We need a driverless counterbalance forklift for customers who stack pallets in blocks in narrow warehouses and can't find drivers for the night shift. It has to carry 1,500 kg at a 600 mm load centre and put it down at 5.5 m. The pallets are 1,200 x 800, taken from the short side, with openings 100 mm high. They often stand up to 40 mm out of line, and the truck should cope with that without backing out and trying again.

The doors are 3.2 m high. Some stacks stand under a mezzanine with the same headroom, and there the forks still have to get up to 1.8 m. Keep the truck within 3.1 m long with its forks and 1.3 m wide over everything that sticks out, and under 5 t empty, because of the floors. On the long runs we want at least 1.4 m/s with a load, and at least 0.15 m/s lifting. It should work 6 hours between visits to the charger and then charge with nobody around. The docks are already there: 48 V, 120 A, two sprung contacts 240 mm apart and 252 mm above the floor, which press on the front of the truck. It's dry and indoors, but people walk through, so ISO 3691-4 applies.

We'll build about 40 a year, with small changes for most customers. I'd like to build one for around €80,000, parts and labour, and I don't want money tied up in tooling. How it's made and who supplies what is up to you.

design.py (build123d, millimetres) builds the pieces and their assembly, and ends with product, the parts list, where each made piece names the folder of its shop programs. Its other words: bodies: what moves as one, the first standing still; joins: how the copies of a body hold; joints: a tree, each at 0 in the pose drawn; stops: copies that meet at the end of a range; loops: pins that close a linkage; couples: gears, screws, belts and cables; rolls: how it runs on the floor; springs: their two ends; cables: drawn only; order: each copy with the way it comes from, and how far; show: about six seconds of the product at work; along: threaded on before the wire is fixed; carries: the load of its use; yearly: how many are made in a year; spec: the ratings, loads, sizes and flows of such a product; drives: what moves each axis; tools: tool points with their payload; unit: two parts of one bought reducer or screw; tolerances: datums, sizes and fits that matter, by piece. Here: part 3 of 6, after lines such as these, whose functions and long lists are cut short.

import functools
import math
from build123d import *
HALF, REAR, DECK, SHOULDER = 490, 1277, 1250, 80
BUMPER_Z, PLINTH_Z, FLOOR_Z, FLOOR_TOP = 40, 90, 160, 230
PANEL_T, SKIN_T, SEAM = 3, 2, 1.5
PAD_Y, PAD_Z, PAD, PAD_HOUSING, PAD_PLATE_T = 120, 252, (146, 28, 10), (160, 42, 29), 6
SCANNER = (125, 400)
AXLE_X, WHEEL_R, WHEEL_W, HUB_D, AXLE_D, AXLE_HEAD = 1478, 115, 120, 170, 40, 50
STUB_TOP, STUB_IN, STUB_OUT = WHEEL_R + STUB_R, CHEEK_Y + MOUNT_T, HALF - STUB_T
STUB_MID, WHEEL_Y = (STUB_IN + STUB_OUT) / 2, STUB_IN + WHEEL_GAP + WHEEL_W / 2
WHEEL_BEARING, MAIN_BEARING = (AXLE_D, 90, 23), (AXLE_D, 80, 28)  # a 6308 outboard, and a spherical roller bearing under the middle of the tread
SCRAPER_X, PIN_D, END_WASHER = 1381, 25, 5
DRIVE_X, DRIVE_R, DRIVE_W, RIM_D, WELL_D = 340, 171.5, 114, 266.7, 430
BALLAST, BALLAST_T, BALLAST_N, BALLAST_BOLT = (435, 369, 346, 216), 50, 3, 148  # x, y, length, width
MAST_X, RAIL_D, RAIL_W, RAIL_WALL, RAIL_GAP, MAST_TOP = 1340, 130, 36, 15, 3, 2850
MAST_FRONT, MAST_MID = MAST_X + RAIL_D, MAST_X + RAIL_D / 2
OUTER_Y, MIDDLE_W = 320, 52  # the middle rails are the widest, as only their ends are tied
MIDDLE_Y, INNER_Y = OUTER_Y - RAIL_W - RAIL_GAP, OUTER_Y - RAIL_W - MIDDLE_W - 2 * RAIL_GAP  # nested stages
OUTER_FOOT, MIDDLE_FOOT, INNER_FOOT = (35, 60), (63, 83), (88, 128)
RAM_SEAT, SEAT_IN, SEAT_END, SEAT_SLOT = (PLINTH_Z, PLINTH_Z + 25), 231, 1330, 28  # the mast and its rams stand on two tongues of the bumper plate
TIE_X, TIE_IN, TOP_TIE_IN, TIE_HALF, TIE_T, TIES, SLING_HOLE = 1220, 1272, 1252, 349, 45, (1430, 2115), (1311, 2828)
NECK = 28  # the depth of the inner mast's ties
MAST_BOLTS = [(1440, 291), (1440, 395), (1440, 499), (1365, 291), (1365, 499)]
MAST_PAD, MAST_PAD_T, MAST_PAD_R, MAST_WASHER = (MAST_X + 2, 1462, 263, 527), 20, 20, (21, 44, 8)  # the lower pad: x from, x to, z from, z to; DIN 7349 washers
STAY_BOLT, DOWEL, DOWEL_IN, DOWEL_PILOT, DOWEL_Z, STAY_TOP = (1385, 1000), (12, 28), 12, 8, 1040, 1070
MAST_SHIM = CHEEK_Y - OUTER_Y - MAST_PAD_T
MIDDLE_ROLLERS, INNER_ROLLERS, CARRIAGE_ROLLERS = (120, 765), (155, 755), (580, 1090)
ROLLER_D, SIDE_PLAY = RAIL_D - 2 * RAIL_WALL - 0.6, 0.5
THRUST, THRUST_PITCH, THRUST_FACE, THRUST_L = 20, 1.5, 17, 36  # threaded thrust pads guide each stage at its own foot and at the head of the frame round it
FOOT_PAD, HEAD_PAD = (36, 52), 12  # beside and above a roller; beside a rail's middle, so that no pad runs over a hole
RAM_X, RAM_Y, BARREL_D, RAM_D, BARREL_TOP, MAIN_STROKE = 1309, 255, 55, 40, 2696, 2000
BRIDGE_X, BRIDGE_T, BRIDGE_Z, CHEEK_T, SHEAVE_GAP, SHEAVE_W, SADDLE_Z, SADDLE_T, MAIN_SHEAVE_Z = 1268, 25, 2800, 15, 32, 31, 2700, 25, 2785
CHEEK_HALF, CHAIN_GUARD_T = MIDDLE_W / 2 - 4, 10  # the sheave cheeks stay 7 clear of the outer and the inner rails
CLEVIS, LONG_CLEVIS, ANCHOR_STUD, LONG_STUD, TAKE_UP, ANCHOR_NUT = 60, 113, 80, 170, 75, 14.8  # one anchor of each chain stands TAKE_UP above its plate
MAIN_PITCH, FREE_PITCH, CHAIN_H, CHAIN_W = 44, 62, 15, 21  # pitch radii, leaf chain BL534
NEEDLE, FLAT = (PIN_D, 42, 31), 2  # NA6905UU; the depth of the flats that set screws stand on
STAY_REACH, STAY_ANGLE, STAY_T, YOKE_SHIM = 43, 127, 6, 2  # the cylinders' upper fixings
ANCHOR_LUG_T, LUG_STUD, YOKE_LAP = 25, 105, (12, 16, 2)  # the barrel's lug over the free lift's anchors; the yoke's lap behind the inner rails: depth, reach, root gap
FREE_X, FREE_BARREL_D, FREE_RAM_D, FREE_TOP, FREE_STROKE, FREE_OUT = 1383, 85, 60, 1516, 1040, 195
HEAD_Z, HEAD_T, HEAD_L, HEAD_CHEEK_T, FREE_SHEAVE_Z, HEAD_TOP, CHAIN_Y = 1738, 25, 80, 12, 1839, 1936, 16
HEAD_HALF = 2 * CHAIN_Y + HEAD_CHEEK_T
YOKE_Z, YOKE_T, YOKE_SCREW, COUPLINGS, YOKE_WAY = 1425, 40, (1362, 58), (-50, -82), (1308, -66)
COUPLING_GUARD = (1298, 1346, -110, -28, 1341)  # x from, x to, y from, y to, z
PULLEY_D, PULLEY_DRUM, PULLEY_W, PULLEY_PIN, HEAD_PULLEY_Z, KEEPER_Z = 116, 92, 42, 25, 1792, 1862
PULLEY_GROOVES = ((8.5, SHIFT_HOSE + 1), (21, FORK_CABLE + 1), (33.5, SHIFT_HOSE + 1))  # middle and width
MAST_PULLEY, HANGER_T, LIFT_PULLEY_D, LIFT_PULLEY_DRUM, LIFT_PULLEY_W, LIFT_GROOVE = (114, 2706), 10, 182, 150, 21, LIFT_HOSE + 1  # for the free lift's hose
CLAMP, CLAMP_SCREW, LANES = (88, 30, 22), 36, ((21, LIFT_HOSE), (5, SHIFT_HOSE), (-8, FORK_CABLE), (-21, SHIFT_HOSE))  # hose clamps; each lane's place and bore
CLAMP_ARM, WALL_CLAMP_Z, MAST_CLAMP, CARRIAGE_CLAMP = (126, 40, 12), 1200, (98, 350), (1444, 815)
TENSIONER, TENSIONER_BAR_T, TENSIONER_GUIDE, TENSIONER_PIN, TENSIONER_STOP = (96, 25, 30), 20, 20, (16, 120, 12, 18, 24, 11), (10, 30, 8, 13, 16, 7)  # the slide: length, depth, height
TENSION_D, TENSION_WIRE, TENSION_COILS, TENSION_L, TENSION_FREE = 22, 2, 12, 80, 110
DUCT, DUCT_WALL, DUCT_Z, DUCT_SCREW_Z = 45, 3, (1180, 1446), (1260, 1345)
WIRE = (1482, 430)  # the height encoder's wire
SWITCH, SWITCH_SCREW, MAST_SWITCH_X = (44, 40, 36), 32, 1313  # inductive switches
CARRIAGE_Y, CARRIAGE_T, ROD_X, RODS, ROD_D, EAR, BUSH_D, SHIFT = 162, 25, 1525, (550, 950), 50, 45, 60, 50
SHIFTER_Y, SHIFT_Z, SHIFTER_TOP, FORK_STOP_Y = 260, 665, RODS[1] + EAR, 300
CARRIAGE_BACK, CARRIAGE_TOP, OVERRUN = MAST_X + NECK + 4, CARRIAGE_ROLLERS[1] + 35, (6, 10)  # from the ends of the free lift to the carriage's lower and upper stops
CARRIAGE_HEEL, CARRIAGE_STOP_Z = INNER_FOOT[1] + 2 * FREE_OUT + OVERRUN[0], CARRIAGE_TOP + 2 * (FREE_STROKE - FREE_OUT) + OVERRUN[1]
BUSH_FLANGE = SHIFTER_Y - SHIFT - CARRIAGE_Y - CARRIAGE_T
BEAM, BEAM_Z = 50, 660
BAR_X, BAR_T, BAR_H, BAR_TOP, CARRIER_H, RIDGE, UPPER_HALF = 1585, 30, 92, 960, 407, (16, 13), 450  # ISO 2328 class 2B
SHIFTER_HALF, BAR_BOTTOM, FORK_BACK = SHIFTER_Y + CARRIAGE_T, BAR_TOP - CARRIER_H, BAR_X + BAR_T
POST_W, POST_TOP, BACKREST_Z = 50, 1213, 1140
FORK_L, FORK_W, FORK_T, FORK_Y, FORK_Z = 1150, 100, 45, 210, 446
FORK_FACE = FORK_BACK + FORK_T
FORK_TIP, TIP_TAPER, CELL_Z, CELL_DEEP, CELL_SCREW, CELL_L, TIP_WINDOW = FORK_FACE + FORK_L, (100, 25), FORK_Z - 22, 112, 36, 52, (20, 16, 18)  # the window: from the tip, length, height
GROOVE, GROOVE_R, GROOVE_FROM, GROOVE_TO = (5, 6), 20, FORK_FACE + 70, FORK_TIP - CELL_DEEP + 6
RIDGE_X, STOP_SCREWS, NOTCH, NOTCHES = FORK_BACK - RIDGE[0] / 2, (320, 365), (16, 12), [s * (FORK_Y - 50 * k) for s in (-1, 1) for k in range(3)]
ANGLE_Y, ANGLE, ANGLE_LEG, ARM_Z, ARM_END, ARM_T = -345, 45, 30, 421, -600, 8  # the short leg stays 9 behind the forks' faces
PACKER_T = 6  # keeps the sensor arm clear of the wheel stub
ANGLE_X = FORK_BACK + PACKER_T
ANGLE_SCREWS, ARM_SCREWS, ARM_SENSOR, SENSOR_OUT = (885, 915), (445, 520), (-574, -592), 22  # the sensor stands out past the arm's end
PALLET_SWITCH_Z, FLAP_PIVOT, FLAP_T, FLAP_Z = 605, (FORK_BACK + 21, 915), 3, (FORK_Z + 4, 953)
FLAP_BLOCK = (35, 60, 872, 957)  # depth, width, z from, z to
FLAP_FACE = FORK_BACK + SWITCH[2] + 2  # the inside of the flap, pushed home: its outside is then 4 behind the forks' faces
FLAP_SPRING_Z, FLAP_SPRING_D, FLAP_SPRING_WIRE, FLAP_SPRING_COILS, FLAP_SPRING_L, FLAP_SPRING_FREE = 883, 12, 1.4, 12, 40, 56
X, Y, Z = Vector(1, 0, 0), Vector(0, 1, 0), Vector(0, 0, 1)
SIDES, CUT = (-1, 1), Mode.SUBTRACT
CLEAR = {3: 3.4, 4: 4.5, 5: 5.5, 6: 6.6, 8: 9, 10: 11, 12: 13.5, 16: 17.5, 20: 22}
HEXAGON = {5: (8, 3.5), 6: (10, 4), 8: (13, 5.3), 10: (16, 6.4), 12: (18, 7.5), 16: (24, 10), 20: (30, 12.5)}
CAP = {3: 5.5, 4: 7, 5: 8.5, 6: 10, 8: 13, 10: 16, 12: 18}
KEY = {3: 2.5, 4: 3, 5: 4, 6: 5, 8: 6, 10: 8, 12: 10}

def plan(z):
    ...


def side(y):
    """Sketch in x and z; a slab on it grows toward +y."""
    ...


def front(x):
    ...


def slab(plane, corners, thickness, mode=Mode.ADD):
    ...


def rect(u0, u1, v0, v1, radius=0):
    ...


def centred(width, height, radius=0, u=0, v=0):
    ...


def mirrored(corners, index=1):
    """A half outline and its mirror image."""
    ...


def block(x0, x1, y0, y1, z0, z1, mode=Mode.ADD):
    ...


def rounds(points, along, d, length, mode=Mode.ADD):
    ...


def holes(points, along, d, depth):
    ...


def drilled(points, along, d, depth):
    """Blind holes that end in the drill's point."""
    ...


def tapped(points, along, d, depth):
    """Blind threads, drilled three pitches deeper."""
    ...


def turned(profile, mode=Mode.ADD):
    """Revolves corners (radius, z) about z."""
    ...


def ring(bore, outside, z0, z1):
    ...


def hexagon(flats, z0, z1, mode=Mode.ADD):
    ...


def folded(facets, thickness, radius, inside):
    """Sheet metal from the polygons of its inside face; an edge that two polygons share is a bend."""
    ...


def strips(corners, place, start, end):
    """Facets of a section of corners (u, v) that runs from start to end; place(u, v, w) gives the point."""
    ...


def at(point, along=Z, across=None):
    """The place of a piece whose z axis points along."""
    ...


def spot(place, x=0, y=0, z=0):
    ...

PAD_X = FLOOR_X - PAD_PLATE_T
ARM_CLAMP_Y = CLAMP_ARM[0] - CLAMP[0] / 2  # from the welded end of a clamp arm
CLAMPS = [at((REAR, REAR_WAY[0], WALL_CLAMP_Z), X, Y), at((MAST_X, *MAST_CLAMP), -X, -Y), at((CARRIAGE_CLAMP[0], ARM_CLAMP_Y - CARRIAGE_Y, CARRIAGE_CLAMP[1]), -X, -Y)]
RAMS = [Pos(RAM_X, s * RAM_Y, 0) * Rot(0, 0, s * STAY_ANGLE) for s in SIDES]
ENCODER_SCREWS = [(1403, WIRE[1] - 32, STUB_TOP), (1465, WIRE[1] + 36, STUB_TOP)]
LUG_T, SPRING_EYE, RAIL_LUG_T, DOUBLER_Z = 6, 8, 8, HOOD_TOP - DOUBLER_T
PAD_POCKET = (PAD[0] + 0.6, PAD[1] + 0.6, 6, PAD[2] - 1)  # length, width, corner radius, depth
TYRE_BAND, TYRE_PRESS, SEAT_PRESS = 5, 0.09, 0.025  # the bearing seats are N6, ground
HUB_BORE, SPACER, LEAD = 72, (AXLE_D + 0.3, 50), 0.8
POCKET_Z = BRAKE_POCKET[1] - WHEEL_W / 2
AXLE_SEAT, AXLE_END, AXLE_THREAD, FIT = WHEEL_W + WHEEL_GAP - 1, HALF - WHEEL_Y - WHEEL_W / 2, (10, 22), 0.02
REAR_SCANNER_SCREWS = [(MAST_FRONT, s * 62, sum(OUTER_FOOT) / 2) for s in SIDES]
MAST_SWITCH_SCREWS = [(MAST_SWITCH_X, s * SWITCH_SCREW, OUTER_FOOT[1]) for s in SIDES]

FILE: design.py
def make_outer_mast_foot():
    (z0, z1), tongue = OUTER_FOOT, SWITCH_SCREW + 13
    with BuildPart() as p:
        slab(plan(z0), mirrored([(MAST_SWITCH_X - 23, tongue, 6), (MAST_X, tongue, 6), (MAST_X, OUTER_Y + 8), (MAST_FRONT, OUTER_Y + 8)]), z1 - z0)
        tapped(REAR_SCANNER_SCREWS, -X, 6, 14)
        holes(MAST_SWITCH_SCREWS, -Z, 5, z1 - z0)
    return p.part


def make_ram_bracket():
    """Welded behind an outer rail, it lies on the bumper's tongue, so that the ram's force goes through it into the chassis, and not into its weld. Drawn for the far side."""
    (z0, z1), near, step = RAM_SEAT, SEAT_IN - 2, OUTER_Y - RAIL_W
    with BuildPart() as p:
        slab(plan(z0), [(REAR + 3, near, 6), (MAST_X - RAIL_GAP, near, 6), (MAST_X - RAIL_GAP, step), (MAST_X, step), (MAST_X, OUTER_Y), (REAR + 3, OUTER_Y, 6)], z1 - z0)
        holes([(RAM_X, RAM_Y, z0)], Z, CLEAR[12], z1 - z0)
    return p.part


def cube_switch():
    with BuildPart() as p:
        slab(plan(0), centred(2 * SWITCH_SCREW + 16, SWITCH[1], 4), 4)
        slab(plan(0), centred(*SWITCH[:2], 4), SWITCH[2])
        holes([(s * SWITCH_SCREW, 0, 0) for s in SIDES], Z, CLEAR[5], 4)
    return p.part


def make_middle_mast_foot():
    with BuildPart() as p:
        slab(plan(MIDDLE_FOOT[0]), rect(MAST_X, MAST_FRONT, -MIDDLE_Y, MIDDLE_Y), MIDDLE_FOOT[1] - MIDDLE_FOOT[0])
    return p.part


def make_inner_mast_foot():
    """Anchors the main chains, and is the carriage's lower stop."""
    (z0, z1), near, far = INNER_FOOT, RAM_Y - MAIN_PITCH - 17, RAM_Y - MAIN_PITCH + 13
    with BuildPart() as p:
        slab(plan(z0), mirrored([(MAST_X, near, 6), (RAM_X - 14, near, 8), (RAM_X - 14, far), (MAST_X, far), (MAST_X, INNER_Y), (MAST_FRONT, INNER_Y)]), z1 - z0)
        holes([(RAM_X, s * (RAM_Y - MAIN_PITCH), z0) for s in SIDES], Z, CLEAR[16], z1 - z0)
        holes([(FREE_X, 0, z0)], Z, PIN_D, z1 - z0)
    return p.part


TIE_OUTSIDE = [(TIE_X, TIE_HALF, 45), (MAST_X + 22, TIE_HALF), (MAST_X + 22, OUTER_Y)]


def make_mast_tie():
    """Steadies the main cylinders, and anchors the main chains."""
    seat = BARREL_D / 2 + 0.5
    with BuildPart() as p:
        slab(plan(0), mirrored(TIE_OUTSIDE + [(MAST_X - 2, OUTER_Y), (MAST_X - 2, RAM_Y + seat), (RAM_X - seat, RAM_Y + seat, seat), (RAM_X - seat, RAM_Y - 22), (TIE_IN, RAM_Y - 31)]), TIE_T)
        holes([(RAM_X, s * (RAM_Y + MAIN_PITCH), 0) for s in SIDES], Z, CLEAR[16], TIE_T)
        tapped([spot(ram, STAY_REACH, 0, TIE_T) for ram in RAMS], -Z, 6, 14)
    return p.part


def make_top_tie():
    with BuildPart() as p:
        slab(plan(MAST_TOP - TIE_T), mirrored(TIE_OUTSIDE + [(TOP_TIE_IN, OUTER_Y, 6)]), TIE_T)
        for s in SIDES:
            holes([(SLING_HOLE[0], s * TIE_HALF, SLING_HOLE[1])], Y * -s, CLEAR[12], TIE_HALF - OUTER_Y)
    return p.part


def make_tie_gusset():
    with BuildPart() as p:
        slab(side(-5), [(0, 0), (-32, 0), (-32, 8), (-5, 52), (0, 52)], 10)
    return p.part


def lower_mast_plate(thickness, bore):
    with BuildPart() as p:
        slab(side(0), rect(*MAST_PAD, MAST_PAD_R), thickness)
        holes([(x, 0, z) for x, z in MAST_BOLTS], Y, bore, thickness)
    return p.part


def upper_mast_plate(thickness, bore):
    x, z = STAY_BOLT
    with BuildPart() as p:
        slab(side(0), rect(x - 35, x + 35, z - 40, STAY_TOP, 10), thickness)
        holes([(x, 0, z)], Y, bore, thickness)
    return p.part


def make_lower_mast_pad():
    return lower_mast_plate(MAST_PAD_T, 20)


def make_upper_mast_pad():
    """Drawn for the near side, and turned over for the far one; it has no hole for the dowel until the mast stands in the truck."""
    with BuildPart() as p:
        add(upper_mast_plate(MAST_PAD_T, 20))
        drilled([(STAY_BOLT[0], 0, DOWEL_Z)], Y, DOWEL[0], DOWEL_IN + 2)
    return p.part


def make_lower_mast_shim():
    """The mast goes in with 2 to spare on each side; the shims are picked from 0.5 to 4 thick to fill the gaps."""
    return lower_mast_plate(MAST_SHIM, CLEAR[20])


def make_upper_mast_shim():
    with BuildPart() as p:
        add(upper_mast_plate(MAST_SHIM, CLEAR[20]))
        holes([(STAY_BOLT[0], 0, DOWEL_Z)], Y, CLEAR[16], MAST_SHIM)
    return p.part


def make_mast_dowel():
    r, length = (DOWEL[0] + 0.015) / 2, DOWEL[1]  # m6
    with BuildPart() as p:
        turned([(0, 0), (r - 0.7, 0), (r, 2.5), (r, length, 1), (0, length)])
        holes([(0, 0, length)], -Z, 6, 12)  # ISO 8735: a puller's thread
    return p.part


DUCT_AT = (REAR + 3 + DUCT / 2, TIE_HALF + DUCT / 2)
DUCT_SCREWS = [(DUCT_AT[0] + 10, TIE_HALF, z) for z in DUCT_SCREW_Z]


def make_cable_duct():
    """Empty on this truck; it leads the cables of optional mast sensors, whose clips go under its two screws."""
    with BuildPart() as p:
        slab(plan(DUCT_Z[0]), centred(DUCT, DUCT, 2 * DUCT_WALL, *DUCT_AT), DUCT_Z[1] - DUCT_Z[0])
        slab(plan(DUCT_Z[0]), centred(DUCT - 2 * DUCT_WALL, DUCT - 2 * DUCT_WALL, DUCT_WALL, *DUCT_AT), DUCT_Z[1] - DUCT_Z[0], CUT)
        holes(DUCT_SCREWS, Y, 5, DUCT_WALL)
    return p.part

def make_mast_bridge():
    """The middle mast's top tie, and the rear cheek of both sheaves."""
    ear = [(RAM_Y + 48, MAST_TOP), (RAM_Y + 48, MAIN_SHEAVE_Z - 15), (RAM_Y + 27, SADDLE_Z), (RAM_Y - 27, SADDLE_Z), (RAM_Y - 58, BRIDGE_Z, 8)]
    with BuildPart() as p:
        slab(front(BRIDGE_X), mirrored(ear, 0), BRIDGE_T)
        holes([(BRIDGE_X, s * RAM_Y, MAIN_SHEAVE_Z) for s in SIDES], X, PIN_D, BRIDGE_T)
        for s in SIDES:
            holes([(BRIDGE_X + BRIDGE_T / 2, s * (RAM_Y + 48), MAIN_SHEAVE_Z)], Y * -s, 8, 48)
    return p.part


def make_sheave_cheek():
    with BuildPart() as p:
        slab(front(MAST_X - CHEEK_T), mirrored([(CHEEK_HALF - 5, SADDLE_Z), (CHEEK_HALF, SADDLE_Z + 10), (CHEEK_HALF, MAST_TOP)], 0), CHEEK_T)
        holes([(MAST_X, 0, MAIN_SHEAVE_Z)], -X, PIN_D, CHEEK_T)
    return p.part


def make_ram_saddle():
    with BuildPart() as p:
        block(-SHEAVE_GAP / 2, SHEAVE_GAP / 2, -CHEEK_HALF, CHEEK_HALF, 0, SADDLE_T)
        holes([(0, 0, 0)], Z, CLEAR[12], SADDLE_T)
    return p.part


def make_chain_guard():
    """Closes the box of bridge, saddle and cheek over the chain; the ram's screw goes in through it."""
    with BuildPart() as p:
        slab(plan(MAST_TOP - CHAIN_GUARD_T), centred(SHEAVE_GAP, 2 * CHEEK_HALF), CHAIN_GUARD_T)
        holes([(0, 0, MAST_TOP)], -Z, CAP[12] + 2, CHAIN_GUARD_T)
    return p.part


def make_pulley_hanger():
    """Lapped on the back of the bridge."""
    y, z = MAST_PULLEY
    with BuildPart() as p:
        slab(front(BRIDGE_X - HANGER_T), [(y + 35, MAST_TOP - 10, 4), (y - 35, MAST_TOP - 10, 4), (y - 22, z - 22, 8), (y + 22, z - 22, 8)], HANGER_T)
        holes([(BRIDGE_X, y, z)], -X, 10, HANGER_T)
    return p.part


def make_hose_guard():
    """Keeps slack lines in the small pulley's grooves, as the bridge does for the large one."""
    root, low, end = BRIDGE_X + BRIDGE_T, MAST_PULLEY[1] + PULLEY_D / 2 + 3, MAST_X - 7
    with BuildPart() as p:
        slab(side(MAST_PULLEY[0] - LUG_T / 2), [(root, BRIDGE_Z), (root + 2, BRIDGE_Z), (root + 2, low), (end, low), (end, low + 15), (root + 15, BRIDGE_Z + 35), (root, BRIDGE_Z + 35)], LUG_T)
    return p.part


INNER_REACH = INNER_Y - RAIL_W
NECK_END = [(MAST_X, INNER_REACH), (MAST_X + RAIL_WALL - 1, INNER_REACH), (MAST_X + RAIL_WALL - 1, INNER_REACH - 3), (MAST_X + NECK, INNER_REACH - 17)]  # relieved for the carriage's rollers
CARRIAGE_STOP, CARRIAGE_STOP_PITCH = (40, 72), 30  # depth, width
CARRIAGE_STOP_Y = CARRIAGE_Y + CARRIAGE_T - 1 - CARRIAGE_STOP[1] / 2
CARRIAGE_STOP_SCREWS = [(MAST_X + NECK, s * CARRIAGE_STOP_Y + a * CARRIAGE_STOP_PITCH / 2, (CARRIAGE_STOP_Z + MAST_TOP) / 2) for s in SIDES for a in SIDES]


def make_inner_top_tie():
    with BuildPart() as p:
        slab(plan(MAST_TOP - TIE_T), mirrored(NECK_END), TIE_T)
        holes(CARRIAGE_STOP_SCREWS, -X, 10, NECK)
    return p.part


def make_carriage_stop():
    """Keeps the carriage in the mast if the forks land on a rack and the chains go slack."""
    with BuildPart() as p:
        block(MAST_X + NECK, MAST_X + NECK + CARRIAGE_STOP[0], -CARRIAGE_STOP[1] / 2, CARRIAGE_STOP[1] / 2, CARRIAGE_STOP_Z, MAST_TOP)
        holes([(x, y - CARRIAGE_STOP_Y, z) for x, y, z in CARRIAGE_STOP_SCREWS[2:]], X, CLEAR[10], CARRIAGE_STOP[0])
    return p.part


FREE_ANCHORS = [(FREE_X - FREE_PITCH, s * CHAIN_Y, YOKE_Z + YOKE_T) for s in SIDES]


def make_cylinder_yoke():
    """Ties the inner rails and steadies the free-lift cylinder; its far side is cut back to pass the hose pulleys.
    The chain anchors clamp it to the barrel's lug, which takes their pull. Each end is lapped behind a rail, and welded round lap and flange."""
    seat, (lap, reach, gap) = FREE_BARREL_D / 2 + 0.5, YOKE_LAP
    end = [(MAST_X, INNER_REACH - reach), (MAST_X - lap, INNER_REACH - reach + lap), (MAST_X - lap, INNER_REACH + reach), (MAST_X - gap, INNER_REACH + reach), (MAST_X - gap, INNER_REACH),
           *NECK_END[1:3], (MAST_X + NECK, INNER_REACH - 5)]
    corners = mirrored(end + [(MAST_X + NECK, 100), (FREE_X - 4, 78)]) + [(MAST_X, -125, 10), (1298, -105, 10), (1298, 8, 10), (1307, 22, 10), (1307, 36, 8), (MAST_X, 52, 10)]
    with BuildPart() as p:
        slab(plan(YOKE_Z), corners, YOKE_T)
        holes([(FREE_X, 0, YOKE_Z)], Z, 2 * seat, YOKE_T)
        holes(FREE_ANCHORS, -Z, CLEAR[16], YOKE_T)
        holes([(FREE_X - FREE_PITCH, y, YOKE_Z) for y in COUPLINGS], Z, 16, YOKE_T)
        holes([(YOKE_SCREW[0], s * YOKE_SCREW[1], YOKE_Z) for s in SIDES], Z, 10, YOKE_T)
        holes([(*YOKE_WAY, YOKE_Z)], Z, 9, YOKE_T)
    return p.part


def make_coupling_guard():
    """Hangs under the yoke, round the two hose couplings and the fork cable."""
    x0, x1, y0, y1, z = COUPLING_GUARD
    with BuildPart() as p:
        folded(strips([(x1, YOKE_Z), (x1, z), (x0, z)], lambda x, z, y: (x, y, z), y0, y1), PANEL_T, PANEL_T, (x0, 0, YOKE_Z))
        slab(plan(z), rect(x0 + 5, FREE_X - FREE_PITCH + 14, COUPLINGS[1] - 15, COUPLINGS[0] + 15, 6), -PANEL_T, CUT)
    return p.part


STUB_EXTRA = MIDDLE_W - RAIL_W
ROLLER_OUTER, ROLLER_INNER = (35, ROLLER_D, 20), (35, ROLLER_D, 15)  # the inner ring is the narrower, which leaves room for the circlip
ROLLER_STUB, CLIP_GROOVE = (44, 2, 12), (33, 1.6, 3)  # the stub's collar, its height, and the spigot's length; DIN 471: the groove's diameter and width, and the shaft beyond it
ROLLER_TOP = ROLLER_STUB[1] + ROLLER_INNER[2]


def roller_stub(extra):
    """Welded into a rail or a carriage plate before the roller goes on."""
    (collar, shoulder, spigot), seat, neck, (floor, width, land) = ROLLER_STUB, (ROLLER_INNER[0] - FIT) / 2, PIN_D / 2 - 0.1, CLIP_GROOVE
    foot, end = -extra - spigot, ROLLER_TOP + width + land
    with BuildPart() as p:
        turned([(0, foot), (neck - LEAD, foot), (neck, foot + LEAD), (neck, -extra), (collar / 2, -extra), (collar / 2, shoulder), (seat, shoulder), (seat, end - LEAD), (seat - LEAD, end), (0, end)])
        turned(rect(floor / 2, collar / 2, ROLLER_TOP, ROLLER_TOP + width), CUT)
    return p.part


def make_roller_stub():
    return roller_stub(0)


def make_long_roller_stub():
    """Reaches to the web of the wide middle rail."""
    return roller_stub(STUB_EXTRA)


CLIP_T, CLIP_LUG, CLIP_B, CLIP_HOLE, CLIP_WIDE, CLIP_GAP = 1.5, 5.6, 3.9, 2.5, 5, 5  # DIN 471 35: thickness, lugs' height, width at the back, plier holes, lugs' width, gap


def make_roller_circlip():
    inner, across = CLIP_GROOVE[0] / 2, (CLIP_GAP + CLIP_WIDE) / 2
    down = math.sqrt((inner + CLIP_LUG - CLIP_HOLE) ** 2 - across ** 2)
    with BuildPart() as p:
        with BuildSketch():
            with Locations((0, 0.2 * CLIP_B)):
                Circle(inner + 0.8 * CLIP_B)
            with Locations((-across, -0.6 * inner), (across, -0.6 * inner)):
                Rectangle(CLIP_WIDE, inner + CLIP_LUG, align=(Align.CENTER, Align.MAX))
            Circle(inner + CLIP_LUG, mode=Mode.INTERSECT)
            Circle(inner, mode=CUT)
            Rectangle(CLIP_GAP, inner + 2 * CLIP_LUG, align=(Align.CENTER, Align.MAX), mode=CUT)
            with Locations((-across, -down), (across, -down)):
                Circle(CLIP_HOLE / 2, mode=CUT)
        extrude(amount=CLIP_T)
    return p.part


THRUST_TIP = 4  # what it may wear


def thrust_pad(length):
    """Its face is at z = 0. A key sets it from behind to the play, at the tightest place of the travel, or screws it right out, with the mast in the truck."""
    with BuildPart() as p:
        turned([(0, 0), (THRUST_FACE / 2, 0, 1), (THRUST_FACE / 2, -THRUST_TIP), (THRUST / 2, -THRUST_TIP), (THRUST / 2, -length), (0, -length)])
        hexagon(THRUST / 2, -length, THRUST / 2 - length, CUT)
    return p.part


def make_main_barrel():
    """Its lug floats on a pin in the upper tie, which keeps the extended ram from buckling."""
    foot, r, lug = RAM_SEAT[1], RAM_D / 2, TIES[1] + TIE_T + 2
    with BuildPart() as p:
        turned([(0, foot), (BARREL_D / 2, foot), (BARREL_D / 2, BARREL_TOP, 2), (r + 0.05, BARREL_TOP), (r + 0.05, BARREL_TOP - 640), (r + 3, BARREL_TOP - 640), (r + 3, foot + 40), (0, foot + 40)])
        slab(plan(lug), mirrored([(r + 4, 9), (STAY_REACH + 9, 9, 8.5)]), STAY_T)
        holes([(STAY_REACH, 0, lug)], Z, SPRING_EYE + 0.5, STAY_T)
        holes([(0, 0, foot)], Z, 12, 25)
    return p.part


def make_main_ram():
    with BuildPart() as p:
        rounds([(0, 0, RAM_SEAT[1] + 40)], Z, RAM_D, SADDLE_Z - RAM_SEAT[1] - 40)
        holes([(0, 0, SADDLE_Z)], -Z, 12, 25)
    return p.part


FREE_SEAT = INNER_FOOT[1] + 130


def make_free_barrel():
    """Stands on the inner mast's foot, and takes the chains' pull on its lug."""
    foot, r, flange = INNER_FOOT[1], FREE_RAM_D / 2, YOKE_Z + YOKE_T + YOKE_SHIM
    ear, wide = YOKE_SCREW[0] - FREE_X - 13, YOKE_SCREW[1] + 14
    with BuildPart() as p:
        slab(plan(flange), mirrored([(-FREE_PITCH - 14, CHAIN_Y + 14, 5), (ear, CHAIN_Y + 30), (ear, wide, 5), (0, wide, 5)]), ANCHOR_LUG_T)
        holes([(x - FREE_X, y, flange) for x, y, _ in FREE_ANCHORS], Z, CLEAR[16], ANCHOR_LUG_T)
        turned([(0, foot - 20), (PIN_D / 2 - 0.1, foot - 20), (PIN_D / 2 - 0.1, foot), (FREE_BARREL_D / 2, foot), (FREE_BARREL_D / 2, FREE_TOP, 2), (0, FREE_TOP)])
        holes([(0, 0, FREE_SEAT)], Z, 2 * r + 8, FREE_TOP - FREE_SEAT - 200)
        holes([(0, 0, FREE_SEAT)], Z, 2 * r + 0.1, FREE_TOP - FREE_SEAT)
        holes([(YOKE_SCREW[0] - FREE_X, s * YOKE_SCREW[1], flange) for s in SIDES], Z, CLEAR[10], ANCHOR_LUG_T)
    return p.part


def make_free_ram():
    with BuildPart() as p:
        rounds([(0, 0, FREE_SEAT + FREE_OUT)], Z, FREE_RAM_D, HEAD_Z - FREE_SEAT - FREE_OUT)
        holes([(0, 0, HEAD_Z)], -Z, 12, 25)
    return p.part


def make_head_base():
    with BuildPart() as p:
        slab(plan(HEAD_Z), centred(HEAD_L, 2 * HEAD_HALF), HEAD_T)
        holes([(0, 0, HEAD_Z)], Z, CLEAR[12], HEAD_T)
    return p.part


def make_head_cheek():
    with BuildPart() as p:
        slab(side(0), mirrored([(HEAD_L / 2, HEAD_Z + HEAD_T), (HEAD_L / 2, FREE_SHEAVE_Z + 52, 10), (20, HEAD_TOP, 6)], 0), HEAD_CHEEK_T)
        holes([(0, 0, FREE_SHEAVE_Z)], Y, PIN_D, HEAD_CHEEK_T)
        holes([(0, 0, HEAD_PULLEY_Z)], Y, 10, HEAD_CHEEK_T)
        holes([(0, 0, KEEPER_Z)], Y, 8, HEAD_CHEEK_T)
        holes([(HEAD_L / 2, HEAD_CHEEK_T / 2, FREE_SHEAVE_Z)], -X, 6, HEAD_L / 2)
    return p.part


def make_head_strap():
    """Ties the cheeks above the chains."""
    with BuildPart() as p:
        slab(plan(HEAD_TOP - LUG_T), centred(30, 2 * (HEAD_HALF - HEAD_CHEEK_T)), LUG_T)
    return p.part


def sheave_sizes(pitch):
    """Diameters of the chain's tread and of the flanges, and the groove's width."""
    return 2 * pitch - CHAIN_H, 2 * pitch + 4, CHAIN_W + 2


def sheave(pitch):
    tread, flange, groove = sheave_sizes(pitch)
    half, bore = SHEAVE_W / 2, (NEEDLE[1] - SEAT_PRESS) / 2
    with BuildPart() as p:
        turned(mirrored([(bore, half - LEAD), (bore + LEAD, half), (flange / 2 - LEAD, half), (flange / 2, half - LEAD), (flange / 2, groove / 2), (tread / 2, groove / 2)]))
    return p.part


def make_main_sheave():
    return sheave(MAIN_PITCH)


def make_free_lift_sheave():
    return sheave(FREE_PITCH)


def pin(d, length, flats):
    """Set screws stand in the flats, which face +x; flats are (thread, places)."""
    r, half, width = (d - FIT) / 2, length / 2, CLEAR[flats[0]]
    with BuildPart() as p:
        turned(mirrored([(0, half), (r - LEAD, half), (r, half - LEAD)]))
        for z in flats[1]:
            block(d / 2 - FLAT, d, -r, r, z - width / 2, z + width / 2, CUT)
    return p.part


MAIN_PIN_L = BRIDGE_T + SHEAVE_GAP + CHEEK_T
MAIN_PIN_FLATS, FREE_PIN_FLATS = (8, [(BRIDGE_T - MAIN_PIN_L) / 2]), (6, [s * (HEAD_HALF - HEAD_CHEEK_T / 2) for s in SIDES])
ROD_FLATS = (10, [s * (SHIFTER_Y + CARRIAGE_T / 2) for s in SIDES])


def make_main_sheave_pin():
    return pin(PIN_D, MAIN_PIN_L, MAIN_PIN_FLATS)


def make_free_lift_sheave_pin():
    return pin(PIN_D, 2 * HEAD_HALF, FREE_PIN_FLATS)


PULLEY_BORE, PULLEY_PLAY, PULLEY_WASHER, KEEPER_WASHER = PULLEY_PIN + 0.3, 0.3, (10.5, 30, 2.5), (8.4, 16, 1.6)
PIN_FLANGE, PIN_SINK = (32, 4), (18, 16)  # of a pulley's pin: diameter and thickness; the sink for its screw's head
PULLEY_RECESS = (PIN_FLANGE[0] + 2, PIN_FLANGE[1])
PULLEY_PIN_L = [LIFT_PULLEY_W + PULLEY_W + 1, PULLEY_W + 1]


def grooved_pulley(d, drum, width, grooves):
    with BuildPart() as p:
        ring(PULLEY_BORE, d, 0, width)
        for z, groove in grooves:
            turned(rect(drum / 2, d / 2 + 1, z - groove / 2, z + groove / 2), CUT)
    return p.part


def make_hose_pulley():
    with BuildPart() as p:
        add(grooved_pulley(PULLEY_D, PULLEY_DRUM, PULLEY_W, PULLEY_GROOVES))
        holes([(0, 0, PULLEY_W)], -Z, *PULLEY_RECESS)
    return p.part


def make_lift_hose_pulley():
    return grooved_pulley(LIFT_PULLEY_D, LIFT_PULLEY_DRUM, LIFT_PULLEY_W, [(LIFT_PULLEY_W / 2, LIFT_GROOVE)])


def pulley_pin(length):
    """An M10 screw clamps its whole end face, which lifts at 95 N m; the tensioned lines give 20 at most."""
    bore, r, (flange, thickness) = CLEAR[10] / 2, PULLEY_PIN / 2, PIN_FLANGE
    with BuildPart() as p:
        turned([(bore, 0), (r - LEAD, 0), (r, LEAD), (r, length - thickness), (flange / 2, length - thickness), (flange / 2, length), (bore, length)])
        holes([(0, 0, length)], -Z, *PIN_SINK)
    return p.part


def make_mast_pulley_pin():
    return pulley_pin(PULLEY_PIN_L[0])


def make_pulley_pin():
    return pulley_pin(PULLEY_PIN_L[1])


TENSIONER_X, SLIDE_Z = MAST_X + TENSIONER[1] / 2, MAST_CLAMP[1] + TENSIONER[2] / 2
TENSIONER_Z = SLIDE_Z + TENSION_L
TENSIONER_GUIDES = [(TENSIONER_X, MAST_CLAMP[0] + s * TENSIONER_GUIDE, TENSIONER_Z) for s in SIDES]


def make_tensioner_bar():
    """Welded to the far inner rail; the slide's guides and its stop hang from it."""
    end, face = MAST_CLAMP[0] - TENSIONER[0] / 2, MAST_X + TENSIONER[1]
    with BuildPart() as p:
        slab(plan(TENSIONER_Z), [(MAST_X, end), *NECK_END[:3], (face, INNER_REACH - 5), (face, end)], TENSIONER_BAR_T)
        holes(TENSIONER_GUIDES, Z, TENSIONER_PIN[2], TENSIONER_BAR_T)
        holes([(TENSIONER_X, MAST_CLAMP[0], TENSIONER_Z)], Z, TENSIONER_STOP[2], TENSIONER_BAR_T)
    return p.part


def make_tensioner_slide():
    length, depth, height = TENSIONER
    with BuildPart() as p:
        slab(plan(SLIDE_Z - height), centred(depth, length, 0, TENSIONER_X, MAST_CLAMP[0]), height)
        holes([(x, y, SLIDE_Z) for x, y, _ in TENSIONER_GUIDES], -Z, TENSIONER_PIN[0] + 0.5, height)
        holes([spot(CLAMPS[1], s * CLAMP_SCREW) for s in SIDES], X, 6, depth)
    return p.part


def make_tensioner_spring():
    with BuildPart() as p:
        ring(TENSION_D - 2 * TENSION_WIRE, TENSION_D, 0, TENSION_L)
    return p.part


def make_hose_clamp():
    """Takes the pull of the hoses and the fork cable; both halves are drawn as one."""
    length, width, height = CLAMP
    with BuildPart() as p:
        slab(plan(0), centred(length, width, 4), height)
        for x, d in LANES:
            holes([(x, -width / 2, height / 2)], Y, d, width)
        holes([(s * CLAMP_SCREW, 0, 0) for s in SIDES], Z, CLEAR[6], height)
    return p.part


def make_clamp_arm():
    """Drawn under its clamp; its welded end is toward +x."""
    length, width, thickness = CLAMP_ARM
    with BuildPart() as p:
        block(ARM_CLAMP_Y - length, ARM_CLAMP_Y, -width / 2, width / 2, -thickness, 0)
        holes([(s * CLAMP_SCREW, 0, 0) for s in SIDES], -Z, 6, thickness)
    return p.part


def chain_anchor(height, stud=ANCHOR_STUD):
    """A clevis on an M16 stud that points to -z; the leaf chain leaves upward."""
    with BuildPart() as p:
        rounds([(0, 0, 0)], -Z, 16, stud)
        slab(front(-13), [(-8, 0), (8, 0), (8, height, 6), (-8, height, 6)], 26)
        for x in (-7, 3):
            block(x, x + 4, -8, 8, height - 24, height, CUT)
    return p.part


def make_hose_coupling():
    with BuildPart() as p:
        turned([(0, YOKE_T + 20), (6, YOKE_T + 20), (6, YOKE_T), (8, YOKE_T), (8, 0), (13, 0), (13, -80), (10, -84), (10, -100), (13, -104), (13, -155), (0, -155)])
    return p.part


def make_rear_scanner():
    with BuildPart() as p:
        slab(plan(32), rect(MAST_FRONT + 4, MAST_FRONT + 104, -50, 50, 14), 45)
        block(MAST_FRONT, MAST_FRONT + 6, -72, 72, OUTER_FOOT[0], OUTER_FOOT[1])
        holes(REAR_SCANNER_SCREWS, X, CLEAR[6], 6)
    return p.part


def make_rear_scanner_window():
    with BuildPart() as p:
        turned([(0, 77), (34, 77), (43, 104), (43, 110), (0, 110)])
    return p.part


def make_height_encoder():
    with BuildPart() as p:
        block(ENCODER_SCREWS[0][0] - 8, ENCODER_SCREWS[1][0] + 8, ENCODER_SCREWS[0][1] - 7, ENCODER_SCREWS[1][1] + 7, STUB_TOP, STUB_TOP + 5)
        block(ENCODER_SCREWS[0][0] + 7, ENCODER_SCREWS[1][0] - 7, WIRE[1] - 25, WIRE[1] + 25, STUB_TOP, STUB_TOP + 40)
        rounds([(WIRE[0] - 40, WIRE[1] + 8, STUB_TOP + 70)], Y, 96, 20)
        block(WIRE[0] - 50, WIRE[0] - 4, WIRE[1] - 8, WIRE[1] + 10, STUB_TOP + 35, STUB_TOP + 120)
        block(WIRE[0] - 6, WIRE[0] + 6, WIRE[1] - 6, WIRE[1] + 6, STUB_TOP + 100, STUB_TOP + 130)
        holes(ENCODER_SCREWS, Z, CLEAR[5], 5)
    return p.part


# ---------------------------------------------------------------- carriage and forks
SHIFT_SCREWS = [(ROD_X, CARRIAGE_Y, SHIFT_Z + s * 38) for s in SIDES]
WIRE_Z, CARRIAGE_PADS = CARRIAGE_ROLLERS[1] + 10, (CARRIAGE_ROLLERS[0] + FOOT_PAD[1], CARRIAGE_ROLLERS[1] - FOOT_PAD[1])


def make_carriage_plate():
    back, low, top = CARRIAGE_BACK, RODS[0] - EAR, CARRIAGE_TOP
    corners = [(back, CARRIAGE_HEEL, 10), (MAST_FRONT + 6, CARRIAGE_HEEL), (ROD_X - 35, low), (ROD_X + EAR, low, 30), (ROD_X + EAR, RODS[1] + EAR, 30), (ROD_X - 35, RODS[1] + 90, 30), (ROD_X - 35, top, 10), (back, top, 10)]
    with BuildPart() as p:
        slab(side(0), corners, CARRIAGE_T)
        holes([(MAST_MID, 0, z) for z in CARRIAGE_ROLLERS], Y, PIN_D, CARRIAGE_T)
        holes([(MAST_MID + FOOT_PAD[0], 0, z) for z in CARRIAGE_PADS], Y, THRUST, CARRIAGE_T)
        holes([(ROD_X, 0, z) for z in RODS], Y, BUSH_D, CARRIAGE_T)
        holes([(ROD_X, 0, SHIFT_Z)], Y, 30, CARRIAGE_T)
        holes([(x, 0, z) for x, _, z in SHIFT_SCREWS], Y, 10, CARRIAGE_T)
        holes([(MAST_FRONT, 0, z) for z in (620, 900)], Y, CLEAR[6], CARRIAGE_T)  # held by these while it is bored
    return p.part


BEAM_X = FREE_X + FREE_BARREL_D / 2 + 2


def make_chain_beam():
    with BuildPart() as p:
        block(BEAM_X, BEAM_X + BEAM, -CARRIAGE_Y, CARRIAGE_Y, BEAM_Z, BEAM_Z + BEAM)
        holes([(FREE_X + FREE_PITCH, s * CHAIN_Y, BEAM_Z) for s in SIDES], Z, CLEAR[16], BEAM)
    return p.part


def make_carriage_tie():
    with BuildPart() as p:
        block(1462, 1477, -CARRIAGE_Y, CARRIAGE_Y, 1025, 1105)
    return p.part


def make_wire_arm():
    with BuildPart() as p:
        block(WIRE[0] - 6, WIRE[0] + 6, CARRIAGE_Y + CARRIAGE_T, WIRE[1] + 12, WIRE_Z - 10, WIRE_Z + 10)
        holes([(*WIRE, WIRE_Z - 10)], Z, 4, 20)
    return p.part


WIRE_END = 16


def make_wire_end():
    with BuildPart() as p:
        turned([(0, -WIRE_END), (2, -WIRE_END), (4, -5), (2, -5), (2, 8), (0, 8)])
        hexagon(8, -5, 0)
    return p.part


BUSH_BORE, BUSH_COLLAR, PRESS = ROD_D + 0.25, 72, 0.09  # the bore closes by 0.08 when the bush is pressed in, and the rod slopes in it under load


def make_shift_bush():
    r, bore = (BUSH_D + PRESS) / 2, BUSH_BORE / 2
    with BuildPart() as p:
        turned([(bore + LEAD, -CARRIAGE_T), (r - LEAD, -CARRIAGE_T), (r, LEAD - CARRIAGE_T), (r, 0), (BUSH_COLLAR / 2, 0), (BUSH_COLLAR / 2, BUSH_FLANGE), (bore + LEAD, BUSH_FLANGE), (bore, BUSH_FLANGE - LEAD), (bore, LEAD - CARRIAGE_T)])
        holes([(0, 0, BUSH_FLANGE / 2)], X, 6, BUSH_COLLAR / 2)  # grease
    return p.part


# The grease nipple, DIN 71412 A
GREASE_D = 6  # thread, major diameter
GREASE_DEEP = 5.5  # length of the thread
GREASE_AF = 7  # hexagon, across flats
GREASE_BODY = 3  # height of the hexagon
GREASE_ANGLE = 0  # the head's lean from the thread's axis
GREASE_Z = 3  # height at which the head's axis leaves the thread's
GREASE_OUT = 0  # along the head's axis to its foot
GREASE_HEAD = 6.5  # diameter of the head's bead, which the coupler grips


def make_grease_nipple():
    lean = math.radians(GREASE_ANGLE)
    along = (math.sin(lean), 0, math.cos(lean))
    with BuildPart() as nipple:
        Cylinder(GREASE_D / 2, GREASE_DEEP, align=(Align.CENTER, Align.CENTER, Align.MAX))
        chamfer(nipple.edges().group_by(Axis.Z)[0], 0.6)
        with BuildSketch():
            RegularPolygon(GREASE_AF / 2, 6, major_radius=False, rotation=30)  # a flat faces +x
        extrude(amount=GREASE_BODY)
        with BuildSketch(Plane(origin=(0, 0, GREASE_Z), x_dir=(along[2], 0, -along[0]), z_dir=(0, -1, 0))):  # half the head
            f = GREASE_OUT
            Polygon((0, 0), (3, 0), (3, f), (2.45, f + 1.4), (2.45, f + 2.8), (GREASE_HEAD / 2, f + 3.8), (GREASE_HEAD / 2, f + 4.9), (1.6, f + 7.5), (0, f + 7.5), align=None)
        revolve(axis=Axis((0, 0, GREASE_Z), along))
        with Locations(Plane(origin=(0, 0, GREASE_Z), x_dir=(along[2], 0, -along[0]), z_dir=along).offset(GREASE_OUT + 7.5)):
            Cylinder(1, 1, mode=Mode.SUBTRACT)
            with Locations((0, 0, -0.9)):
                Sphere(0.9)  # the ball that closes it
        with Locations((0, 0, -GREASE_DEEP)):
            Cylinder(1.25, GREASE_DEEP + GREASE_Z, align=(Align.CENTER, Align.CENTER, Align.MIN), mode=Mode.SUBTRACT)
    return nipple.part


def make_shift_rod():
    return pin(ROD_D, 2 * SHIFTER_HALF, ROD_FLATS)


def make_shifter_plate():
    back = ROD_X - EAR
    with BuildPart() as p:
        slab(side(0), [(back, RODS[0] - EAR, 38), (BAR_X, RODS[0] - EAR, 10), (BAR_X, SHIFTER_TOP), (back, SHIFTER_TOP, 30)], CARRIAGE_T)
        holes([(ROD_X, 0, z) for z in RODS], Y, ROD_D, CARRIAGE_T)
        holes([(ROD_X, 0, SHIFT_Z)], Y, CLEAR[12], CARRIAGE_T)
        holes([(back, CARRIAGE_T / 2, z) for z in RODS], X, 10, EAR)
    return p.part


def make_backrest_post():
    with BuildPart() as p:
        block(BAR_X - POST_W, BAR_X, 0, CARRIAGE_T, SHIFTER_TOP, POST_TOP)
    return p.part


JUNCTION_SCREWS = [(BAR_X - POST_W / 2, s * 48, BACKREST_Z + 25) for s in SIDES]


def make_backrest_bar():
    with BuildPart() as p:
        block(BAR_X - POST_W, BAR_X, -SHIFTER_Y, SHIFTER_Y, BACKREST_Z, BACKREST_Z + 25)
        holes(JUNCTION_SCREWS, -Z, 5, 25)
    return p.part


def make_junction_box():
    x, _, z = JUNCTION_SCREWS[0]
    with BuildPart() as p:
        slab(plan(z), centred(44, 112, 4, x), 4)
        slab(plan(z), centred(44, 80, 4, x), 76)
        holes(JUNCTION_SCREWS, Z, CLEAR[5], 4)
    return p.part


BAR_R, ANGLE_MID = 3, ANGLE_Y + 25


def make_upper_fork_bar():
    with BuildPart() as p:
        slab(side(-UPPER_HALF), rect(BAR_X, FORK_BACK, BAR_TOP - BAR_H, BAR_TOP, BAR_R), 2 * UPPER_HALF)
        block(BAR_X, FORK_BACK - RIDGE[0], -UPPER_HALF, UPPER_HALF, BAR_TOP - RIDGE[1], BAR_TOP, CUT)  # ISO 2328 ridge
        for y in NOTCHES:  # ISO 2328 notches, one for each setting of a fork
            block(BAR_X, FORK_BACK, y - NOTCH[0] / 2, y + NOTCH[0] / 2, BAR_TOP - NOTCH[1], BAR_TOP, CUT)
        tapped([(RIDGE_X, s * y, BAR_TOP) for s in SIDES for y in STOP_SCREWS], -Z, 8, 16)
        holes([(FORK_BACK, ANGLE_MID, z) for z in ANGLE_SCREWS], -X, 8, BAR_T)
        holes([(FORK_BACK, s * 410, 900) for s in SIDES], -X, 13.5, BAR_T)
    return p.part


PALLET_SCREWS = [(FORK_BACK, 0, PALLET_SWITCH_Z + s * SWITCH_SCREW) for s in SIDES]


def make_lower_fork_bar():
    with BuildPart() as p:
        slab(side(-SHIFTER_HALF), rect(BAR_X, FORK_BACK, BAR_BOTTOM, BAR_BOTTOM + BAR_H, BAR_R), 2 * SHIFTER_HALF)
        block(BAR_X, FORK_BACK - RIDGE[0], -SHIFTER_HALF, SHIFTER_HALF, BAR_BOTTOM, BAR_BOTTOM + RIDGE[1], CUT)
        tapped(PALLET_SCREWS, -X, 5, 14)
    return p.part


def make_flap_block():
    depth, width, z0, z1 = FLAP_BLOCK
    with BuildPart() as p:
        slab(plan(z0), rect(FORK_BACK, FORK_BACK + depth, -width / 2, width / 2, BAR_R), z1 - z0)
        holes([(FORK_BACK, 0, FLAP_SPRING_Z)], X, FLAP_SPRING_D + 0.5, depth)
        for s in SIDES:
            tapped([(FLAP_PIVOT[0], s * width / 2, FLAP_PIVOT[1])], Y * -s, 6, 13)
    return p.part


def make_pallet_flap():
    """Hangs between the forks down to their blades; the pallet pushes it onto the switch, until its flanges stand on the lower bar. Drawn pushed home."""
    (low, top), half, waist = FLAP_Z, FLAP_BLOCK[1] / 2 + 0.5, FLAP_PIVOT[0] - 12
    edge = [(FLAP_FACE, low), (FLAP_FACE, top), (waist, top), (waist, PALLET_SWITCH_Z + 70), (FORK_BACK, PALLET_SWITCH_Z + 30), (FORK_BACK, PALLET_SWITCH_Z - 30), (FLAP_FACE - 20, low)]
    with BuildPart() as p:
        folded([[(FLAP_FACE, y, z) for y, z in rect(-half, half, low, top)], *[[(x, s * half, z) for x, z in edge] for s in SIDES]], FLAP_T, FLAP_T, (FLAP_PIVOT[0], 0, PALLET_SWITCH_Z))
        holes([(FLAP_PIVOT[0], -half - FLAP_T, FLAP_PIVOT[1])], Y, SPRING_EYE + 0.3, 2 * (half + FLAP_T))
    return p.part


def make_flap_spring():
    with BuildPart() as p:
        ring(FLAP_SPRING_D - 2 * FLAP_SPRING_WIRE, FLAP_SPRING_D, 0, FLAP_SPRING_L)
    return p.part


FORK_HEAD = BAR_TOP + 40

def fork_outline():
    lip, throat, sole = BAR_X + 1, FORK_BACK - RIDGE[0] - 2, FORK_Z - FORK_T
    return [(FORK_BACK, sole, 40), (FORK_TIP - 260, sole), (FORK_TIP, sole + 10), (FORK_TIP, FORK_Z - 9), (FORK_TIP - TIP_TAPER[0], FORK_Z), (FORK_FACE, FORK_Z, 22), (FORK_FACE, FORK_HEAD, 25),
            (lip, FORK_HEAD, 10), (lip, BAR_TOP - RIDGE[1] + 2), (throat, BAR_TOP - RIDGE[1] + 2), (throat, BAR_TOP), (FORK_BACK, BAR_TOP),
            (FORK_BACK, BAR_BOTTOM - 2), (throat, BAR_BOTTOM - 2), (throat, BAR_BOTTOM + RIDGE[1] - 2), (lip, BAR_BOTTOM + RIDGE[1] - 2), (lip, BAR_BOTTOM - 30), (FORK_BACK, BAR_BOTTOM - 48)]


def fork(inner):
    """The cable's groove lies on the side toward inner."""
    half, floor, (behind, length, height) = FORK_W / 2, FORK_W / 2 - GROOVE[1], TIP_WINDOW
    groove = [(GROOVE_FROM - GROOVE_R, floor, GROOVE_R), (GROOVE_TO + GROOVE_R, floor, GROOVE_R), (GROOVE_TO + GROOVE_R, FORK_W), (GROOVE_FROM - GROOVE_R, FORK_W)]
    with BuildPart() as p:
        slab(side(-half), fork_outline(), FORK_W)
        slab(plan(0), mirrored([(BAR_X, half + 1), (FORK_TIP - TIP_TAPER[0] - 4, half + 1), (FORK_TIP, half - TIP_TAPER[1], 18)]), FORK_HEAD + 1, Mode.INTERSECT)
        drilled([(FORK_TIP, 0, CELL_Z)], -X, 12.1, CELL_DEEP)
        slab(side(-half), centred(length, height, 3, FORK_TIP - behind, CELL_Z), FORK_W, CUT)
        holes([(FORK_TIP - CELL_SCREW, 0, FORK_Z)], -Z, 4, FORK_Z - CELL_Z)
        holes([(GROOVE_TO, 0, CELL_Z)], Y * inner, 9, half)
        slab(plan(CELL_Z - GROOVE[0] / 2), [(x, y * inner, *radius) for x, y, *radius in groove], GROOVE[0], CUT)
        holes([(RIDGE_X, 0, FORK_HEAD)], -Z, 12, FORK_HEAD - BAR_TOP)  # the locking screw runs down to the floor of a notch
    return p.part


def make_fork():
    return fork(1)


def make_far_fork():
    return fork(-1)


FORK_STOP, FORK_STOP_R, FORK_STOP_SINK = (50, 85, 68), 12, (15, 20)
FORK_STOP_HOLES = [(RIDGE_X, y - FORK_STOP_Y, BAR_TOP + FORK_STOP[2]) for y in STOP_SCREWS]


def make_fork_stop():
    with BuildPart() as p:
        block(BAR_X + 2, BAR_X + 2 + FORK_STOP[0], 0, FORK_STOP[1], BAR_TOP, BAR_TOP + FORK_STOP[2])
        fillet(p.edges().filter_by(Axis.Y).group_by(Axis.Z)[-1], FORK_STOP_R)
        holes(FORK_STOP_HOLES, -Z, CLEAR[8], FORK_STOP[2])
        holes(FORK_STOP_HOLES, -Z, *FORK_STOP_SINK)
    return p.part


ANGLE_T, ANGLE_Z = 6, (ARM_Z + 8, BAR_TOP - 25)


def make_post_packer():
    with BuildPart() as p:
        slab(front(FORK_BACK), rect(ANGLE_Y, ANGLE_Y + ANGLE, ANGLE_SCREWS[0] - 15, ANGLE_Z[1], 3), PACKER_T)
        holes([(FORK_BACK, ANGLE_MID, z) for z in ANGLE_SCREWS], X, CLEAR[8], PACKER_T)
    return p.part


def make_sensor_post():
    with BuildPart() as p:
        slab(plan(ANGLE_Z[0]), [(ANGLE_X + u, ANGLE_Y + v) for u, v in ((0, 0), (ANGLE_LEG, 0), (ANGLE_LEG, ANGLE_T), (ANGLE_T, ANGLE_T), (ANGLE_T, ANGLE), (0, ANGLE))], ANGLE_Z[1] - ANGLE_Z[0])
        holes([(ANGLE_X, ANGLE_MID, z) for z in ANGLE_SCREWS], X, CLEAR[8], ANGLE_T)
        holes([(ANGLE_X, ANGLE_MID, z) for z in ARM_SCREWS], X, CLEAR[6], ANGLE_T)
        holes([(ANGLE_X + 13 + 10 * (k % 2), ANGLE_Y, 690 + 11 * k) for k in range(7)], Y, 5.5, ANGLE_T)
    return p.part


def make_sensor_arm():
    x, root = ANGLE_X - ARM_T, ANGLE_Y + ANGLE
    with BuildPart() as p:
        slab(front(x), [(root, ARM_Z), (root, ARM_Z + 120), (root - 28, ARM_Z + 120), (root - 100, ARM_Z + 34, 20), (ARM_END, ARM_Z + 34, 4), (ARM_END, ARM_Z, 4)], ARM_T)
        holes([(x, ANGLE_MID, z) for z in ARM_SCREWS], X, 6, ARM_T)
        holes([(x, y, ARM_Z + 17) for y in ARM_SENSOR], X, 4, ARM_T)
        holes([(x, y, ARM_Z + 17) for y in (-392, -422, -502, -532)], X, 9, ARM_T)  # cable ties
    return p.part


def make_stack_sensor():
    with BuildPart() as p:
        slab(front(ANGLE_X), rect(ARM_END - SENSOR_OUT, ARM_SENSOR[0] + 8, ARM_Z, ARM_Z + 36, 3), 18)
        holes([(ANGLE_X, y, ARM_Z + 17) for y in ARM_SENSOR], X, CLEAR[4], 18)
    return p.part


def make_shift_barrel():
    """Drawn about z, its flange's face at z = 0."""
    with BuildPart() as p:
        slab(plan(-12), centred(100, 50, 10), 12)
        rounds([(0, 0, 0)], -Z, 50, 190)
        holes([(0, 0, 0)], -Z, 22.1, 40)
        holes([(0, 0, -40)], -Z, 40.05, 2 * SHIFT + 30)
        holes([(z - SHIFT_Z, 0, 0) for _, _, z in SHIFT_SCREWS], -Z, CLEAR[10], 12)
    return p.part


def make_shift_piston():
    end = SHIFTER_Y - CARRIAGE_Y
    with BuildPart() as p:
        turned([(0, -70 - SHIFT), (20, -70 - SHIFT), (20, -40 - SHIFT), (11, -40 - SHIFT), (11, end), (6, end), (6, end - 24), (0, end - 24)])
    return p.part


# ---------------------------------------------------------------- standard fasteners
@functools.cache
def hex_bolt(d, length):
    with BuildPart() as p:
        hexagon(HEXAGON[d][0], 0, HEXAGON[d][1])
        rounds([(0, 0, 0)], -Z, d, length)
    return p.part


@functools.cache
def cap_screw(d, length):
    with BuildPart() as p:
        turned([(0, d), (CAP[d] / 2, d), (CAP[d] / 2, 0), (d / 2, 0), (d / 2, -length), (0, -length)])
        hexagon(KEY[d], d * 0.45, d, CUT)
    return p.part


@functools.cache
def button_screw(d, length):
    head = {4: 7.6, 5: 9.5, 6: 10.5, 8: 14, 10: 17.5}[d] / 2
    with BuildPart() as p:
        turned([(0, 0.55 * d), (0.45 * head, 0.55 * d), (0.85 * head, 0.3 * d), (head, 0.08 * d), (head, 0), (d / 2, 0), (d / 2, -length), (0, -length)])
        hexagon(0.6 * d, 0.15 * d, d, CUT)
    return p.part


@functools.cache
def sunk_screw(d, length, head):
    with BuildPart() as p:
        turned([(0, 0), (head / 2, 0), (d / 2, (d - head) / 2), (d / 2, -length), (0, -length)])
        hexagon(0.6 * d, -0.4 * d, 0, CUT)
    return p.part


@functools.cache
def set_screw(d, length):
    with BuildPart() as p:
        rounds([(0, 0, 0)], -Z, d, length)
        hexagon(d / 2, -d / 2, 0, CUT)
    return p.part


@functools.cache
def shoulder_screw(d, length, thread, deep, head, high):
    """ISO 7379; the shoulder seats at z = 0."""
    with BuildPart() as p:
        turned([(0, length + high), (head / 2, length + high), (head / 2, length), (d / 2, length), (d / 2, 0), (thread / 2, 0), (thread / 2, -deep), (0, -deep)])
        hexagon(d / 2, length + high / 3, length + high, CUT)
    return p.part


@functools.cache
def washer(bore, outside, thickness):
    with BuildPart() as p:
        ring(bore, outside, 0, thickness)
    return p.part


@functools.cache
def nut(height, d=16):
    with BuildPart() as p:
        hexagon(HEXAGON[d][0], 0, height)
        holes([(0, 0, 0)], Z, d, height)
    return p.part


# ---------------------------------------------------------------- places
WHEELS = [at((AXLE_X, s * WHEEL_Y, WHEEL_R), Y * s, X) for s in SIDES]
WHEEL_BEARINGS, MAIN_BEARINGS = ([w * Pos(0, 0, z) for w in WHEELS] for z in ((WHEEL_W - WHEEL_BEARING[2]) / 2, POCKET_Z + MAIN_BEARING[2] / 2))
DRIVE_WHEEL = at((DRIVE_X, 0, DRIVE_R), Y, X)
TRAYS = [Pos(BALLAST[0], s * BALLAST[1], 0) for s in SIDES]
SCANNERS = [Pos(SCANNER[0], s * SCANNER[1], FLOOR_TOP) for s in SIDES]
PADS = [at((PAD_X - PANEL_T, s * PAD_Y, PAD_Z), -X, Y) for s in SIDES]
PAD_SEAT = Pos(0, 0, PAD_HOUSING[2] - PAD_POCKET[3])
